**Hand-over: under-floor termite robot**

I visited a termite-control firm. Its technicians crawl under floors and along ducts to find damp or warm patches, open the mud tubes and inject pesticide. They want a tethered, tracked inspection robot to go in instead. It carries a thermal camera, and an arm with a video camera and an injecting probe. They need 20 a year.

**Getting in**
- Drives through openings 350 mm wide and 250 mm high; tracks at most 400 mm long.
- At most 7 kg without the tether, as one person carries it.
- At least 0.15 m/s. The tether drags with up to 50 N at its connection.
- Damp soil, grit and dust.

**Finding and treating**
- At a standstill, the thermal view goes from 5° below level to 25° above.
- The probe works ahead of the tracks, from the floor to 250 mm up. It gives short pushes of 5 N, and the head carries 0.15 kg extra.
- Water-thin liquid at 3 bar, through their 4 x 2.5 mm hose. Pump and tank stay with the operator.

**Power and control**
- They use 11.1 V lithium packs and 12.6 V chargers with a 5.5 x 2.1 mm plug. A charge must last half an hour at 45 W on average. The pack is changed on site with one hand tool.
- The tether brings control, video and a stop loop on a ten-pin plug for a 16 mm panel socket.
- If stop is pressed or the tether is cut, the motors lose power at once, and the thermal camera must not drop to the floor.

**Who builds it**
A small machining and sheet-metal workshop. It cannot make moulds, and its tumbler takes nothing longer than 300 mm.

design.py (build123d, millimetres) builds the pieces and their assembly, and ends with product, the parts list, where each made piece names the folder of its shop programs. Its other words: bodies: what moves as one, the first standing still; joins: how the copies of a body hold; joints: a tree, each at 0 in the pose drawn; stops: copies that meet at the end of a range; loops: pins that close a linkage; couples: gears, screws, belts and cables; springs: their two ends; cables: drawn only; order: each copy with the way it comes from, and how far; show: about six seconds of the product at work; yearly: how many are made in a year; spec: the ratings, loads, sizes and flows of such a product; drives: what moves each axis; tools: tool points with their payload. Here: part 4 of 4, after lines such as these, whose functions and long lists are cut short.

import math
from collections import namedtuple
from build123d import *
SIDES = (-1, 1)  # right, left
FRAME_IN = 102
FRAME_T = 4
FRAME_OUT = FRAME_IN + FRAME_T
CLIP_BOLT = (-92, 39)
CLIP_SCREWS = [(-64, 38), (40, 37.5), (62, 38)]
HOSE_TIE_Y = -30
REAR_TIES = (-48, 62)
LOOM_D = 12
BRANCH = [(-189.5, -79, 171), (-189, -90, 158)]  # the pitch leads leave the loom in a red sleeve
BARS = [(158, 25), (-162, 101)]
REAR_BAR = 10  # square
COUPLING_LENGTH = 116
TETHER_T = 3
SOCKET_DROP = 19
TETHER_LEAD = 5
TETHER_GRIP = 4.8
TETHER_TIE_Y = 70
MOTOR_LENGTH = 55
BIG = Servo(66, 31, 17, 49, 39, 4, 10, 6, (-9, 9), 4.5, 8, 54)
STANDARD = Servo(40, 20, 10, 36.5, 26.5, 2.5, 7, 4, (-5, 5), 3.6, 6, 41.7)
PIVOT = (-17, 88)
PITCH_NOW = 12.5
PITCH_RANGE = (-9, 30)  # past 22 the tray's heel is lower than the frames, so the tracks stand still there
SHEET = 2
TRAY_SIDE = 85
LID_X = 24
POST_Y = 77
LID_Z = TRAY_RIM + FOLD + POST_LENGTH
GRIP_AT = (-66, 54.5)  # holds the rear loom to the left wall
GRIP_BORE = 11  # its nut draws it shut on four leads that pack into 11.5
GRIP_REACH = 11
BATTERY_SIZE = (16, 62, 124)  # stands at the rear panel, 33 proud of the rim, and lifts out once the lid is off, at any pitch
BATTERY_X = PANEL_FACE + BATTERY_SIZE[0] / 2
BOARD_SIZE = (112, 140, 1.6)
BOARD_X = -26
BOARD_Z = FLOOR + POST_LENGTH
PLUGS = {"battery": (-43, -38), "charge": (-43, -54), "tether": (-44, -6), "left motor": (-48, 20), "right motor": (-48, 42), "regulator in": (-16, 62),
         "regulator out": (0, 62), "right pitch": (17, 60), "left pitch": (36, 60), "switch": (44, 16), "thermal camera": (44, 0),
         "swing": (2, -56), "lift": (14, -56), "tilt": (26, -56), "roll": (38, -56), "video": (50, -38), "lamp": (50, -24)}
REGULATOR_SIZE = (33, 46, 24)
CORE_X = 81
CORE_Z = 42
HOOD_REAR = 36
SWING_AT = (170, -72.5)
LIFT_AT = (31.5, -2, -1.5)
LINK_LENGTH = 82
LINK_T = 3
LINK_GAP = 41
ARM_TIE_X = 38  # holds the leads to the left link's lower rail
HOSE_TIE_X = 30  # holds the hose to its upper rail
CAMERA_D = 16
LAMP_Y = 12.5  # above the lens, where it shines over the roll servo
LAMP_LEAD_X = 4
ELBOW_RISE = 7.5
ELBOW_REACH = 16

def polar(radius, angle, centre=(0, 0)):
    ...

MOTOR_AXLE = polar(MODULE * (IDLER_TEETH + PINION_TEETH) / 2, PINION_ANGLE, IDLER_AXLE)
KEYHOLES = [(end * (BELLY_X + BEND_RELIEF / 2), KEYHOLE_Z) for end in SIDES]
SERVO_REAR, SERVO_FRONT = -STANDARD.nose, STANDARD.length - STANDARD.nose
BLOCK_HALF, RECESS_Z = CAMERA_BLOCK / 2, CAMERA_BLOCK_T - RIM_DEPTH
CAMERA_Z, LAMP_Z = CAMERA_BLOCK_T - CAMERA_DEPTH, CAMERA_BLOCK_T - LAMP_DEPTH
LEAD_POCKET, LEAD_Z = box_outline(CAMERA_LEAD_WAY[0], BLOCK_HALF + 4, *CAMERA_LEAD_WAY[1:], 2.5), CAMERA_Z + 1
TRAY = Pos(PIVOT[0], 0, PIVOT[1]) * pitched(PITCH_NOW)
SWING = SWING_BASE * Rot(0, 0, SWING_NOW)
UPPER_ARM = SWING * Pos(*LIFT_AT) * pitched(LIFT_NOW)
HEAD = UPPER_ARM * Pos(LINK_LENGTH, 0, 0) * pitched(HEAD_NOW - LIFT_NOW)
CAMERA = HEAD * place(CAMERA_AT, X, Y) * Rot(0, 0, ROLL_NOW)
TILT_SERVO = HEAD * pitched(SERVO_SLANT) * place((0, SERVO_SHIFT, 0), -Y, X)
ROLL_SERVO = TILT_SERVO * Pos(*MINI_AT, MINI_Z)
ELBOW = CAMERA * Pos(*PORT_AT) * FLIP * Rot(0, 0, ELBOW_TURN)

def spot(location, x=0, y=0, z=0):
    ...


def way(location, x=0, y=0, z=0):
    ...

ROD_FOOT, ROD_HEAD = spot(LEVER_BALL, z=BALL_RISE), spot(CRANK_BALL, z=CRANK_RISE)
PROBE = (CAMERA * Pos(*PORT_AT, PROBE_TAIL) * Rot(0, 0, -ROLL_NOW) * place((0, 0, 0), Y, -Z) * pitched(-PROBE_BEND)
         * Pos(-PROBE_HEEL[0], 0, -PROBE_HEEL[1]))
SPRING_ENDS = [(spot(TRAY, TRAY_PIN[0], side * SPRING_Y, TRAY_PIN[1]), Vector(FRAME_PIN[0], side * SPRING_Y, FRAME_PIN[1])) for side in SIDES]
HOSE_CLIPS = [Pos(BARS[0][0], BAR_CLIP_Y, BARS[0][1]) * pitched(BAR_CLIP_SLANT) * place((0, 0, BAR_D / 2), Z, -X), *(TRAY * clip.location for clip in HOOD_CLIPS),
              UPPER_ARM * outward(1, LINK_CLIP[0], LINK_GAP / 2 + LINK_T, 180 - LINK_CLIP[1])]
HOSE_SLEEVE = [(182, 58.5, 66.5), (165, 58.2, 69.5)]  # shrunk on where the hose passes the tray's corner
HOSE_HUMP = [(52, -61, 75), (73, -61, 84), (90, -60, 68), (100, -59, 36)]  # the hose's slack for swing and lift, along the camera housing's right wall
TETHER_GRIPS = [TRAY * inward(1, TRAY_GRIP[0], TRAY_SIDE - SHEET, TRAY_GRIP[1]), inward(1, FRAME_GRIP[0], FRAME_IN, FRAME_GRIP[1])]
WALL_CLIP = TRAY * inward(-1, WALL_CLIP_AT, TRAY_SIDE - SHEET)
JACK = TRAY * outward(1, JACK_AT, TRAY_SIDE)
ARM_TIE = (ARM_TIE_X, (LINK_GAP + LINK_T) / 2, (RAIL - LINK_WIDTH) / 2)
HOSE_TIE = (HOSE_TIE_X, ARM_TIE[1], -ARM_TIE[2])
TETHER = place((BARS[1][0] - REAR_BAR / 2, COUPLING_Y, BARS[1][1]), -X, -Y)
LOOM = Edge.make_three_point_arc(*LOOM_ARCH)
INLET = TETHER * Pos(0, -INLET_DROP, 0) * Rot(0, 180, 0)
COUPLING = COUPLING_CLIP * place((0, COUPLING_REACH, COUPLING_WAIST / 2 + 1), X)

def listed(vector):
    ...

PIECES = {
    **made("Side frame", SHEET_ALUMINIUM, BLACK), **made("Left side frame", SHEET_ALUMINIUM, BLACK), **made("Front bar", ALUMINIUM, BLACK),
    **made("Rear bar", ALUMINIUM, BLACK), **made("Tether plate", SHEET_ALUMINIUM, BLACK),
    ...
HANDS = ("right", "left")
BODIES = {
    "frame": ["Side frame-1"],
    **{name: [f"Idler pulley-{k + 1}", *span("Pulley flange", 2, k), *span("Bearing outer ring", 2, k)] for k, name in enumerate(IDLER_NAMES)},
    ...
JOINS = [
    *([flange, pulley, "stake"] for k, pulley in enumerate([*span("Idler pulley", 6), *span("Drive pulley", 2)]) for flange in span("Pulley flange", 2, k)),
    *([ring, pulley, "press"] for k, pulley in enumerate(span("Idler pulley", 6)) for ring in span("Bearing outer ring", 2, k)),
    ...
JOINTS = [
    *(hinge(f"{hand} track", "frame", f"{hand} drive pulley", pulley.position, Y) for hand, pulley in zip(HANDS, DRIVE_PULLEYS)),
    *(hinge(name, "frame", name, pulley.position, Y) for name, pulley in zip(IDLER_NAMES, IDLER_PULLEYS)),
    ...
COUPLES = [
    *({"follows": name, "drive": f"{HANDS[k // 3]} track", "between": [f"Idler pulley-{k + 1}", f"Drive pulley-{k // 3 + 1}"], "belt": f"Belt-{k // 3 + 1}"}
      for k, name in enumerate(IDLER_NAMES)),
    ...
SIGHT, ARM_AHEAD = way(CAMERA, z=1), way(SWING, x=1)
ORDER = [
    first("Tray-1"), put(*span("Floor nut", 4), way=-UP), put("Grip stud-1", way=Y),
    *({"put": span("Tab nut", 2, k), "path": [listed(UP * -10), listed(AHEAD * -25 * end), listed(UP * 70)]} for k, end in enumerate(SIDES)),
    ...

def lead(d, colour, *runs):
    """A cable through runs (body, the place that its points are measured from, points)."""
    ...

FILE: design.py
def plugged(name, *points):
    """From a plug on the controller board, on through points of the tray."""
    x, y = BOARD_X + PLUGS[name][0], PLUGS[name][1]
    return "tray", TRAY, [(x, y, BOARD_Z + BOARD_SIZE[2]), (x, y, BOARD_Z + 14), *points]


def on_frame(*points):
    return "frame", Location(), points


def through_grip(name, d, angle, lane, *before):
    """Up through the grip on the left wall, pressed to its bore at that angle, and out under the lid's rear edge, where the leads lie side by side."""
    dx, dy = polar((GRIP_BORE - d) / 2, angle)
    x, y = GRIP_AT[0] - GRIP_REACH + dx, TRAY_SIDE - SHEET - 1 - GRIP_BORE / 2 + dy
    return plugged(name, *before, *((x, y, GRIP_AT[1] + z) for z in (-7, -2, 2, 7)), (x - 4, (2 * y + lane) / 3, 77 + dx), (-97, lane, 89), (-112, lane, 95))


def in_loom(radius, angle):
    """Through the sleeve that arches across the rear, which is the slack for the pitch axis."""
    x, z = polar(radius, angle)
    return [tuple(LOOM @ t + Vector(x, 0, z)) for t in (0, 0.08, 0.5, 0.92, 1)]


def through_keyhole(side, k, slant, aside=(0, 0)):
    """Outward across a frame in its grommet, moving on by slant (x, z) as it goes."""
    x, z, middle = KEYHOLES[k][0] + aside[0], KEYHOLES[k][1] + aside[1], FRAME_IN + FRAME_T / 2
    return [(x + step * slant[0], side * (middle + step * 3), z + step * slant[1]) for step in SIDES]


def pitch_lead(side, radius, angle):
    """From the loom down the inside of the right frame, out through its rear grommet and on through the clip; side tells the pair apart."""
    (x0, y0, z0), (x1, y1, z1), clip = *BRANCH, (CLIP_SCREWS[0][0], -FRAME_OUT - 5, CLIP_SCREWS[0][1] - 9 - 2 * side)
    lane, dx = -95.5 + 2.1 * side, 2 * side
    return [*in_loom(radius, angle), (x0 + dx, y0, z0), (x1 + dx, y1, z1), (-184 + dx, lane, 140), (-167, lane, 121), (-140, lane, 107), (-128.5, lane, 82),
            (-122 - dx, lane + 2, 54), (-112.5 - 0.6 * dx, -94, 42 - 0.8 * dx), *through_keyhole(-1, 0, (1.2, -0.85), (-0.6 * dx, -0.83 * dx)),
            (-99.5 - 0.4 * dx, -113, 32.5 - 0.9 * dx), (-86, -115, 29 - dx), *through_clip(*clip)]


def through_clip(x, y, z):
    return [(x + step * 4, y, z) for step in SIDES]


def clipped(body, clip, direction, bore=4):
    """Through one of the small clips, with or against its x."""
    return body, clip, through_clip(0, 8, bore / 2 + 1)[::direction]


def into_pitch_servo(side, direction):
    """Up into the case's lower end, coming along x in that direction."""
    x, y, z = PIVOT[0], side * (FRAME_OUT + 15), PIVOT[1] + BIG.nose - BIG.length
    return [(x - 30 * direction, y - 5 * side, z - 11), (x - 13 * direction, y, z - 12.5), (x - 2.5 * direction, y, z - 7), (x, y, z)]


def past_front_grommet(side):
    """From the clip on a frame's outside, in through the grommet and under the tensioner's nut to the front bar."""
    x, z = CLIP_SCREWS[1]
    return [*through_clip(x, side * (FRAME_OUT + 3), z - 8), (70, side * 108.5, 29.5), (88, side * 112.5, 32), (99, side * 112, 36),
            *through_keyhole(side, 1, (-1.6, 0))[::-1], (114, side * 95, 33), (124, side * 96, 25), (138, side * 98.5, 22.5), (147.5, side * 96.5, 22.7)]


def along_front_bar(x, z, *ys):
    return [(BARS[0][0] + x, y, BARS[0][1] + z) for y in ys]


def to_switch(side):
    """One core on each side, through the clip under the lid."""
    y, z = side * (POST_Y - 8), LID_Z - 3
    return plugged("switch", (10, 8 + side * 18, 50), (2, side * 60, 80), (LID_X - 8, y, z - 1), (LID_X + 5, y, z), (LID_X + 17, y, z - 14), (28, side * 54, 66),
                   (LID_X, side * 22, 62), (LID_X, side * 9, LID_Z - 24))


def to_arm(name, z):
    """Along the right wall in a hump that is the slack for the swing, and out between the swing mount and the camera housing."""
    return plugged(name, (26, -61, z + 32), (46, -70, z + 32), (68, -72, z + 50), (92, -64, z + 18), (120, -58.5, z), (146, -58.5, z))


def up_the_arm(name, z, dy, dz):
    """Across the lift axis, where it needs no slack, and through the tie on the left link."""
    y = LINK_GAP / 2 + LINK_T + 1.4 + dy
    return [to_arm(name, z), ("shoulder", SWING, [(14, 25.5, z - 1), (LIFT_AT[0], 27.5, z - 3.5)]),
            ("upper arm", UPPER_ARM, [(18, y + 3.5, 2 * dz - 5), (ARM_TIE_X - 3, y, ARM_TIE[2] + dz), (ARM_TIE_X + 2, y, ARM_TIE[2] + dz)])]


def to_head(name, z, dy, dz):
    """On across the tilt axis."""
    return [*up_the_arm(name, z, dy, dz), ("upper arm", UPPER_ARM, [(52, 29 + dy, dz - 8), (70, 33 + dy, dz - 4), (LINK_LENGTH, 34 + dy, dz)])]


# Supply rails
#   battery, 11.1 V, 20 A fuse on the board: feeds the relay's 20 A contact, and through a 1.1 A fuse and the main switch the 12 V rail
#   charger, 12.6 V 1.5 A: from the jack through a 2 A fuse and a diode, which keeps the jack dead
#   12 V, 0.5 A: the microcontroller module, the camera regulator, the lamp, and the relay's coil through the tether's stop loop
#   5 V, 0.5 A, from the camera regulator: both cameras, whose video passes straight to the tether
#   12 V drive, 16 A at most, behind the relay: two bridges, limited to 3.4 A and fused at 1.6 A, and the servo regulator
#   6 V, 20 A, from the servo regulator: the six servos, whose potentiometers are their encoders; each has a resetting fuse.
#     Stalled they take 2 x 4 (pitch), 2.2 (swing), 2.5 (lift), 1.5 (tilt) and 1 A (roll), 15.2 A in all
#   5 V, 0.05 A, from the microcontroller module: the tether's RS-485 transceiver
# Stopping
#   The stop button or a cut tether drops the relay at once; the controller sees the loop and ends all pulses.
#     The counter-springs then keep the tray's nose up, and the arm sinks under its own weight alone
#   The relay stays out until the operator starts anew: two capacitors keep its latch from firing when the loop closes again
#   If commands are lost for 0.3 s while the loop is still closed, the controller brakes the tracks and holds every servo where it stands
#   Shunts show each pitch servo's current, by which their pulses are trimmed to share the load, and the arm's, by which a stall is stopped
# Leads, in the order below; 1 to 18 end in plugs on the board, and no plug fits a socket of another voltage or pin order
#   1 battery (XT60), 2 and 3 main switch (XH 2), 4 and 5 servo regulator in and out (XT30 of opposite sex), 18 charge jack (PH 2)
#   6 thermal camera, 16 video camera (XH 4): camera regulator; 17 lamp (ZH 2): a transistor on the microcontroller
#   7 right and 10 left gearmotor (VH 2): a bridge each, which brakes by shorting the motor
#   8 right and 9 left pitch servo (XH 5, cores of 0.5 mm2), 12 swing, 13 lift, 14 tilt and 15 roll servo (XH 3): 6 V and a pulse output each
#   11 tether socket (XH 10): RS-485, two video lines, the stop button's loop
#   19 and 20 are the pesticide hose, polyurethane 4 x 2.5, from the inlet to the coupling and on to the probe; the operator has pump and trigger valve.
#     It is clipped to front bar, camera housing and left link. Its loop at the front stands by its own stiffness, 30 above the floor and inside the tracks
BLUE, RED = "#2447a8", "#b3262a"
MOTOR_END, SOCKET_END = FRAME_IN - MOTOR_LENGTH - 2, spot(TETHER, 0, -SOCKET_DROP, TETHER_T - 13)
REAR_TIE_X, REGULATOR_END = BARS[1][0] - REAR_BAR / 2 - 3.25, REGULATOR_SIZE[1] / 2
TETHER_TIE_X, HOSE_Y = BARS[1][0] + (REAR_BAR + TETHER_GRIP) / 2, LINK_GAP / 2 + LINK_T + 2
CABLES = [
    lead(5, "black", plugged("battery", (-66, -30, 44), (-70, -20, 66), (BATTERY_X + BATTERY_SIZE[0] / 2, -16, 72))),
    *(lead(2.5, BLUE, to_switch(side)) for side in SIDES),
    lead(4, RED, plugged("regulator in", (-39, 65, 27), (-29, 72, 27), (-20, 75, 12), (-17, 68, -11), (-16, 45, -17), (-16, REGULATOR_END, -17))),
    lead(4, "black", plugged("regulator out", (-23, 65, 27), (-12, 72.5, 28), (-3, 77, 13), (2, 69, -11), (4, 45, -17), (4, REGULATOR_END, -17))),
    lead(3, "black", plugged("thermal camera", (24, 0, 37), (HOOD_REAR, 0, CORE_Z), (CORE_X, 0, CORE_Z))),
    lead(6.5, "black", through_grip("right motor", 6.5, -90, 50, (-75, 56, 29), (-76.5, 68, 35.5)),
         on_frame(*in_loom(2.25, 25), (-182, -77, 165), (-177, -74, 148), (-173, -66, 127), (-171, -60, 109), (REAR_TIE_X, REAR_TIES[0] - 2, BARS[1][1]),
                  (REAR_TIE_X, REAR_TIES[0] + 2, BARS[1][1]), (-176, -30, 97), (-176, -19, 86), (-165, -17, 77), (-157, -29, 76),
                  (MOTOR_AXLE[0], -MOTOR_END, MOTOR_AXLE[1]))),
    lead(4, "black", through_grip("right pitch", 4, 90, 60.5, (-17, 61, 35), (-40, 69, 35), (-63, 78, 31), (-74, 80.5, 37)),
         on_frame(*pitch_lead(-1, 3.5, 165), *into_pitch_servo(-1, 1))),
    lead(4, BLUE, through_grip("left pitch", 4, 27, 55.5, (0, 57, 40), (-36, 61, 45), (-57, 69, 37.5), (-69, 75, 39)),
         on_frame(*pitch_lead(1, 3.5, 245), (-42, -108.3, 26.5), (6, -108.3, 26.5), *past_front_grommet(-1), *along_front_bar(-7.8, -2.1, -90, -80, 0, 80, 90),
                  *past_front_grommet(1)[::-1], *into_pitch_servo(1, -1))),
    lead(4, "black", through_grip("left motor", 4, 153, 68, (-81, 38, 33), (-83, 62, 28), (-82, 75.5, 35)),
         on_frame((-168, 71, 156), (-186, 73, 146), (-188, 81, 122), (-174, 77, 104), (REAR_TIE_X, REAR_TIES[1] + 2, BARS[1][1]),
                  (REAR_TIE_X, REAR_TIES[1] - 2, BARS[1][1]), (-174, 47, 97), (-175, 42, 85), (-166, 41.5, 77), (MOTOR_AXLE[0], MOTOR_END, MOTOR_AXLE[1]))),
    lead(TETHER_LEAD, "black", plugged("tether", (-62, 4, 40), (-36, 26, 54), (-2, 46, 56), (17, 60, 49), (17, 74, 39), (8, 79.4, 33.6)),
         clipped("tray", TETHER_GRIPS[0], 1, TETHER_GRIP), ("tray", TRAY, [(-18, 80, 21), (-34, 82, 12)]), on_frame((-76, 90, 83), (-107, 98, 97)),
         clipped("frame", TETHER_GRIPS[1], -1, TETHER_GRIP),
         on_frame((-144, 95, 108.5), (-152, 84, 104), *((TETHER_TIE_X, TETHER_TIE_Y + y, BARS[1][1]) for y in (3, -2)), (-151.5, 57, 100), (-146, 44, 95.5),
                  (-144, 33.5, 88.5), (-148, 26.3, 83.6), (-153.5, 24.2, 82.1), tuple(SOCKET_END))),
    lead(2.5, BLUE, plugged("swing", (-16, -68, 36), (-2, -78, 45)), clipped("tray", WALL_CLIP, 1),
         ("tray", TRAY, [(32, -73, 50), (45, -60.5, 47), (58, -58.5, 32), (82, -58.5, 20), (122, -58.5, 16), (176, -58.8, 16), (184.5, -60.5, 16),
                         (187.5, -66, 16), (185, -71.3, 16), (SWING_AT[0] + STANDARD.nose, SWING_AT[1], 16)])),
    lead(2.5, "black", to_arm("lift", -8),
         ("shoulder", SWING, [(15, 20, -13), (19, 0, -14.5), (22, -11, -16), (28, -14.5, -16), (LIFT_AT[0], -14.5, -11.5)])),
    lead(2.5, RED, *up_the_arm("tilt", 8, 0, 2.4), ("upper arm", UPPER_ARM, [(46, 26, -2), (49, 19, 2), (45, 10, 11), (52, 4, 20), (61, 3, 13)]),
         ("head", TILT_SERVO, [(-16, 1, 14), (SERVO_REAR, 0, 14)])),
    lead(2.2, "black", *to_head("roll", 4, 0, 0), ("head", ROLL_SERVO, [(-2, -2, -20), (0, 12, -14), (10, 16, -2), (14, 6.5, 6)])),
    lead(2.5, "black", *to_head("video", 0, 0, -2.4), ("head", HEAD, [(6, 38, 12), (-8, 44, 32)]),
         ("camera", CAMERA, [(32, -11, LEAD_Z + 3), (BLOCK_HALF, -11.5, LEAD_Z + 2), (7, -12, LEAD_Z + 2), (1.5, -11, LEAD_Z + 2), (0, -CAMERA_D / 2, LEAD_Z + 2)])),
    lead(1.5, "black", *to_head("lamp", -4, 2, 1.2), ("head", HEAD, [(-2, 40, 10), (-24, 36, 26)]),
         ("camera", CAMERA, [(16, -19, -8), (8, -7, -13), (4.5, 7, -11), *((LAMP_LEAD_X, LAMP_Y, z) for z in (-3, 0, LAMP_Z))])),
    lead(3, "black", plugged("charge", (-62, -44, 42), (-48, -6, 62), (-34, 30, 66), (-16, 47, 62), (0, 55, 56), (6.5, 63, 54.3)), ("tray", JACK, [(0, 0, -13)])),
    lead(4, "black", ("frame", INLET, [(ELBOW_REACH, 0, ELBOW_RISE)]),
         on_frame((-160.5, 51, 55.5), (-169, 68, 56), (-179, 86, 74), (-182, 97, 112), (-178, 94, 133)), ("frame", COUPLING, [(0, 0, -COUPLING_LENGTH / 2)])),
    lead(4, "black", ("frame", COUPLING, [(0, 0, COUPLING_LENGTH / 2)]),
         on_frame((-178, -48, 135), (-184, -62, 112), (-181, -82, 72), (-169, -90, 55), (-147, -91, 53), (-125, -92, 41), (-110, -96.5, 31),
                  *through_clip(CLIP_BOLT[0], 3 - FRAME_IN, CLIP_BOLT[1] - 9), (-62, -95.5, 27), (-38, -94.5, 26.3), (4, -94.5, 26.3), (32, -95.5, 27),
                  *through_clip(CLIP_SCREWS[2][0], 3 - FRAME_IN, CLIP_SCREWS[2][1] - 8), (92, -93, 26.3), (118, -89.5, 26), (138, -83, 26.5), (148, -73, 27),
                  *along_front_bar(-7.8, 2.1, -60, HOSE_TIE_Y, -10), (147, 22, 27.3), (138.5, 46, 27.5), (137, 62, 28), (143, 71.5, 29.7)),
         clipped("frame", HOSE_CLIPS[0], -1), on_frame((177, 74, 41), (210, 72, 62), (229, 69, 97), (230, 65, 136)),
         ("tray", TRAY, [(229, 61, 41), (207, 59, 58), *HOSE_SLEEVE, (147, 58, 71.5)]), clipped("tray", HOSE_CLIPS[1], -1),
         ("tray", TRAY, [(90, 59, 68), (54, 60, 60), (37, 55, 57), (31.5, 38, 56)]), clipped("tray", HOSE_CLIPS[2], -1),
         ("tray", TRAY, [(31.5, -38, 55), (36, -56, 57), *HOSE_HUMP, (122, -58.5, 21.5), (146, -58.5, 20)]),
         ("shoulder", SWING, [(10, 27, 14), (25, 28.5, 11)]),
         ("upper arm", UPPER_ARM, [(18, HOSE_Y + 1.5, 10), *((HOSE_TIE_X + x, HOSE_Y, HOSE_TIE[2]) for x in (-2, 2)), (50, HOSE_Y + 0.8, 6.5)]),
         clipped("upper arm", HOSE_CLIPS[3], -1), ("upper arm", UPPER_ARM, [(82, 27.3, 11), (97, 33, 16.5)]),
         ("head", HEAD, [(-2, 45.5, 35), (-19, 53, 45), (-37, 47, 51)]), ("camera", ELBOW, [(ELBOW_REACH + 8, 0, ELBOW_RISE), (ELBOW_REACH, 0, ELBOW_RISE)])),
    lead(LOOM_D, "black", on_frame(*in_loom(0, 0))),
    lead(5, RED, ("tray", TRAY, HOSE_SLEEVE)),
]

product = {
    "name": "Tracked termite inspection crawler",
    "yearly": 20,
    "pieces": PIECES,
    "bodies": BODIES,
    "joins": JOINS,
    "joints": JOINTS,
    "stops": [{"joint": "pitch", "at": PITCH_RANGE[0] - PITCH_NOW, "between": ["Tray-1", "Pitch buffer-1"]}],
    "springs": [{"copy": f"Counter-spring-{n}", "from": ["tray", listed(foot)], "to": ["frame", listed(head)]} for n, (foot, head) in enumerate(SPRING_ENDS, 1)],
    "couples": COUPLES,
    "loops": [{"between": ["push rod", "camera"], "type": "ball", "at": listed(ROD_HEAD), "axis": listed(SIGHT)}],
    "drives": [
        # At 11.1 V, after the bridge and both gear stages: 1.4 A running, 3.4 A stalled
        *({"joint": f"{hand} track", "by": [f"Gearmotor-{n}", f"Gearmotor shaft-{n}"], "rated": 1.1, "peak": 2.8, "speed": 470}
          for n, hand in enumerate(HANDS, 1)),
        *({"joint": "pitch", "by": [f"Pitch servo-{n}", f"Pitch servo shaft-{n}"], "rated": 1.2, "peak": 2.4, "speed": 30}
          for n in (1, 2)),  # the two share the load
        {"joint": "swing", "by": ["Swing servo-1", "Swing servo shaft-1"], "rated": 0.5, "peak": 1.0, "speed": 60},
        {"joint": "lift", "by": ["Lift servo-1", "Lift servo shaft-1"], "rated": 0.6, "peak": 1.2, "speed": 60},
        {"joint": "tilt", "by": ["Tilt servo-1", "Tilt servo shaft-1"], "rated": 0.3, "peak": 0.6, "speed": 90},
        {"joint": "roll lever", "by": ["Roll servo-1", "Roll servo shaft-1"], "rated": 0.17, "peak": 0.35, "speed": 90},
    ],
    "tools": [{"on": "Probe-1", "at": listed(PROBE.position), "payload_kg": 0.15}],
    "order": ORDER,
    "cables": CABLES,
    "show": [
        {"move": {"right track": 360, "left track": 360}, "seconds": 1.5},
        {"light": True, "seconds": 0.3},
        {"move": {"pitch": 8, "swing": 33, "lift": -10}, "seconds": 0.8},
        {"move": {"pitch": -10, "swing": 12, "lift": -35, "tilt": 10}, "seconds": 1},
        {"move": {"pitch": -10, "lift": -62, "tilt": 32}, "seconds": 0.6},
        {"move": {"pitch": -10, "lift": -62, "roll lever": -55}, "seconds": 0.7},
        {"move": {"pitch": 0, "swing": 0, "lift": 0, "tilt": 0, "roll lever": 0}, "seconds": 1.4},
    ],
    "spec": {
        "grams": 4900,
        "volts": 11.1, "watts": 45, "run_hours": 0.5,
        "loads": [{"on": "Probe-1", "newtons": 5, "way": listed(way(PROBE, x=1)), "at": listed(PROBE.position)},
                  {"on": "Tether socket-1", "newtons": 50, "way": [-1, 0, 0], "at": listed(spot(TETHER, 0, -SOCKET_DROP, TETHER_T))}],
        "flows": [{"of": "water", "bar": 3, "in": listed(spot(ELBOW, ELBOW_REACH - 1, 0, ELBOW_RISE)), "out": listed(spot(PROBE, 6)), "bore": 1.5}],
    },
}
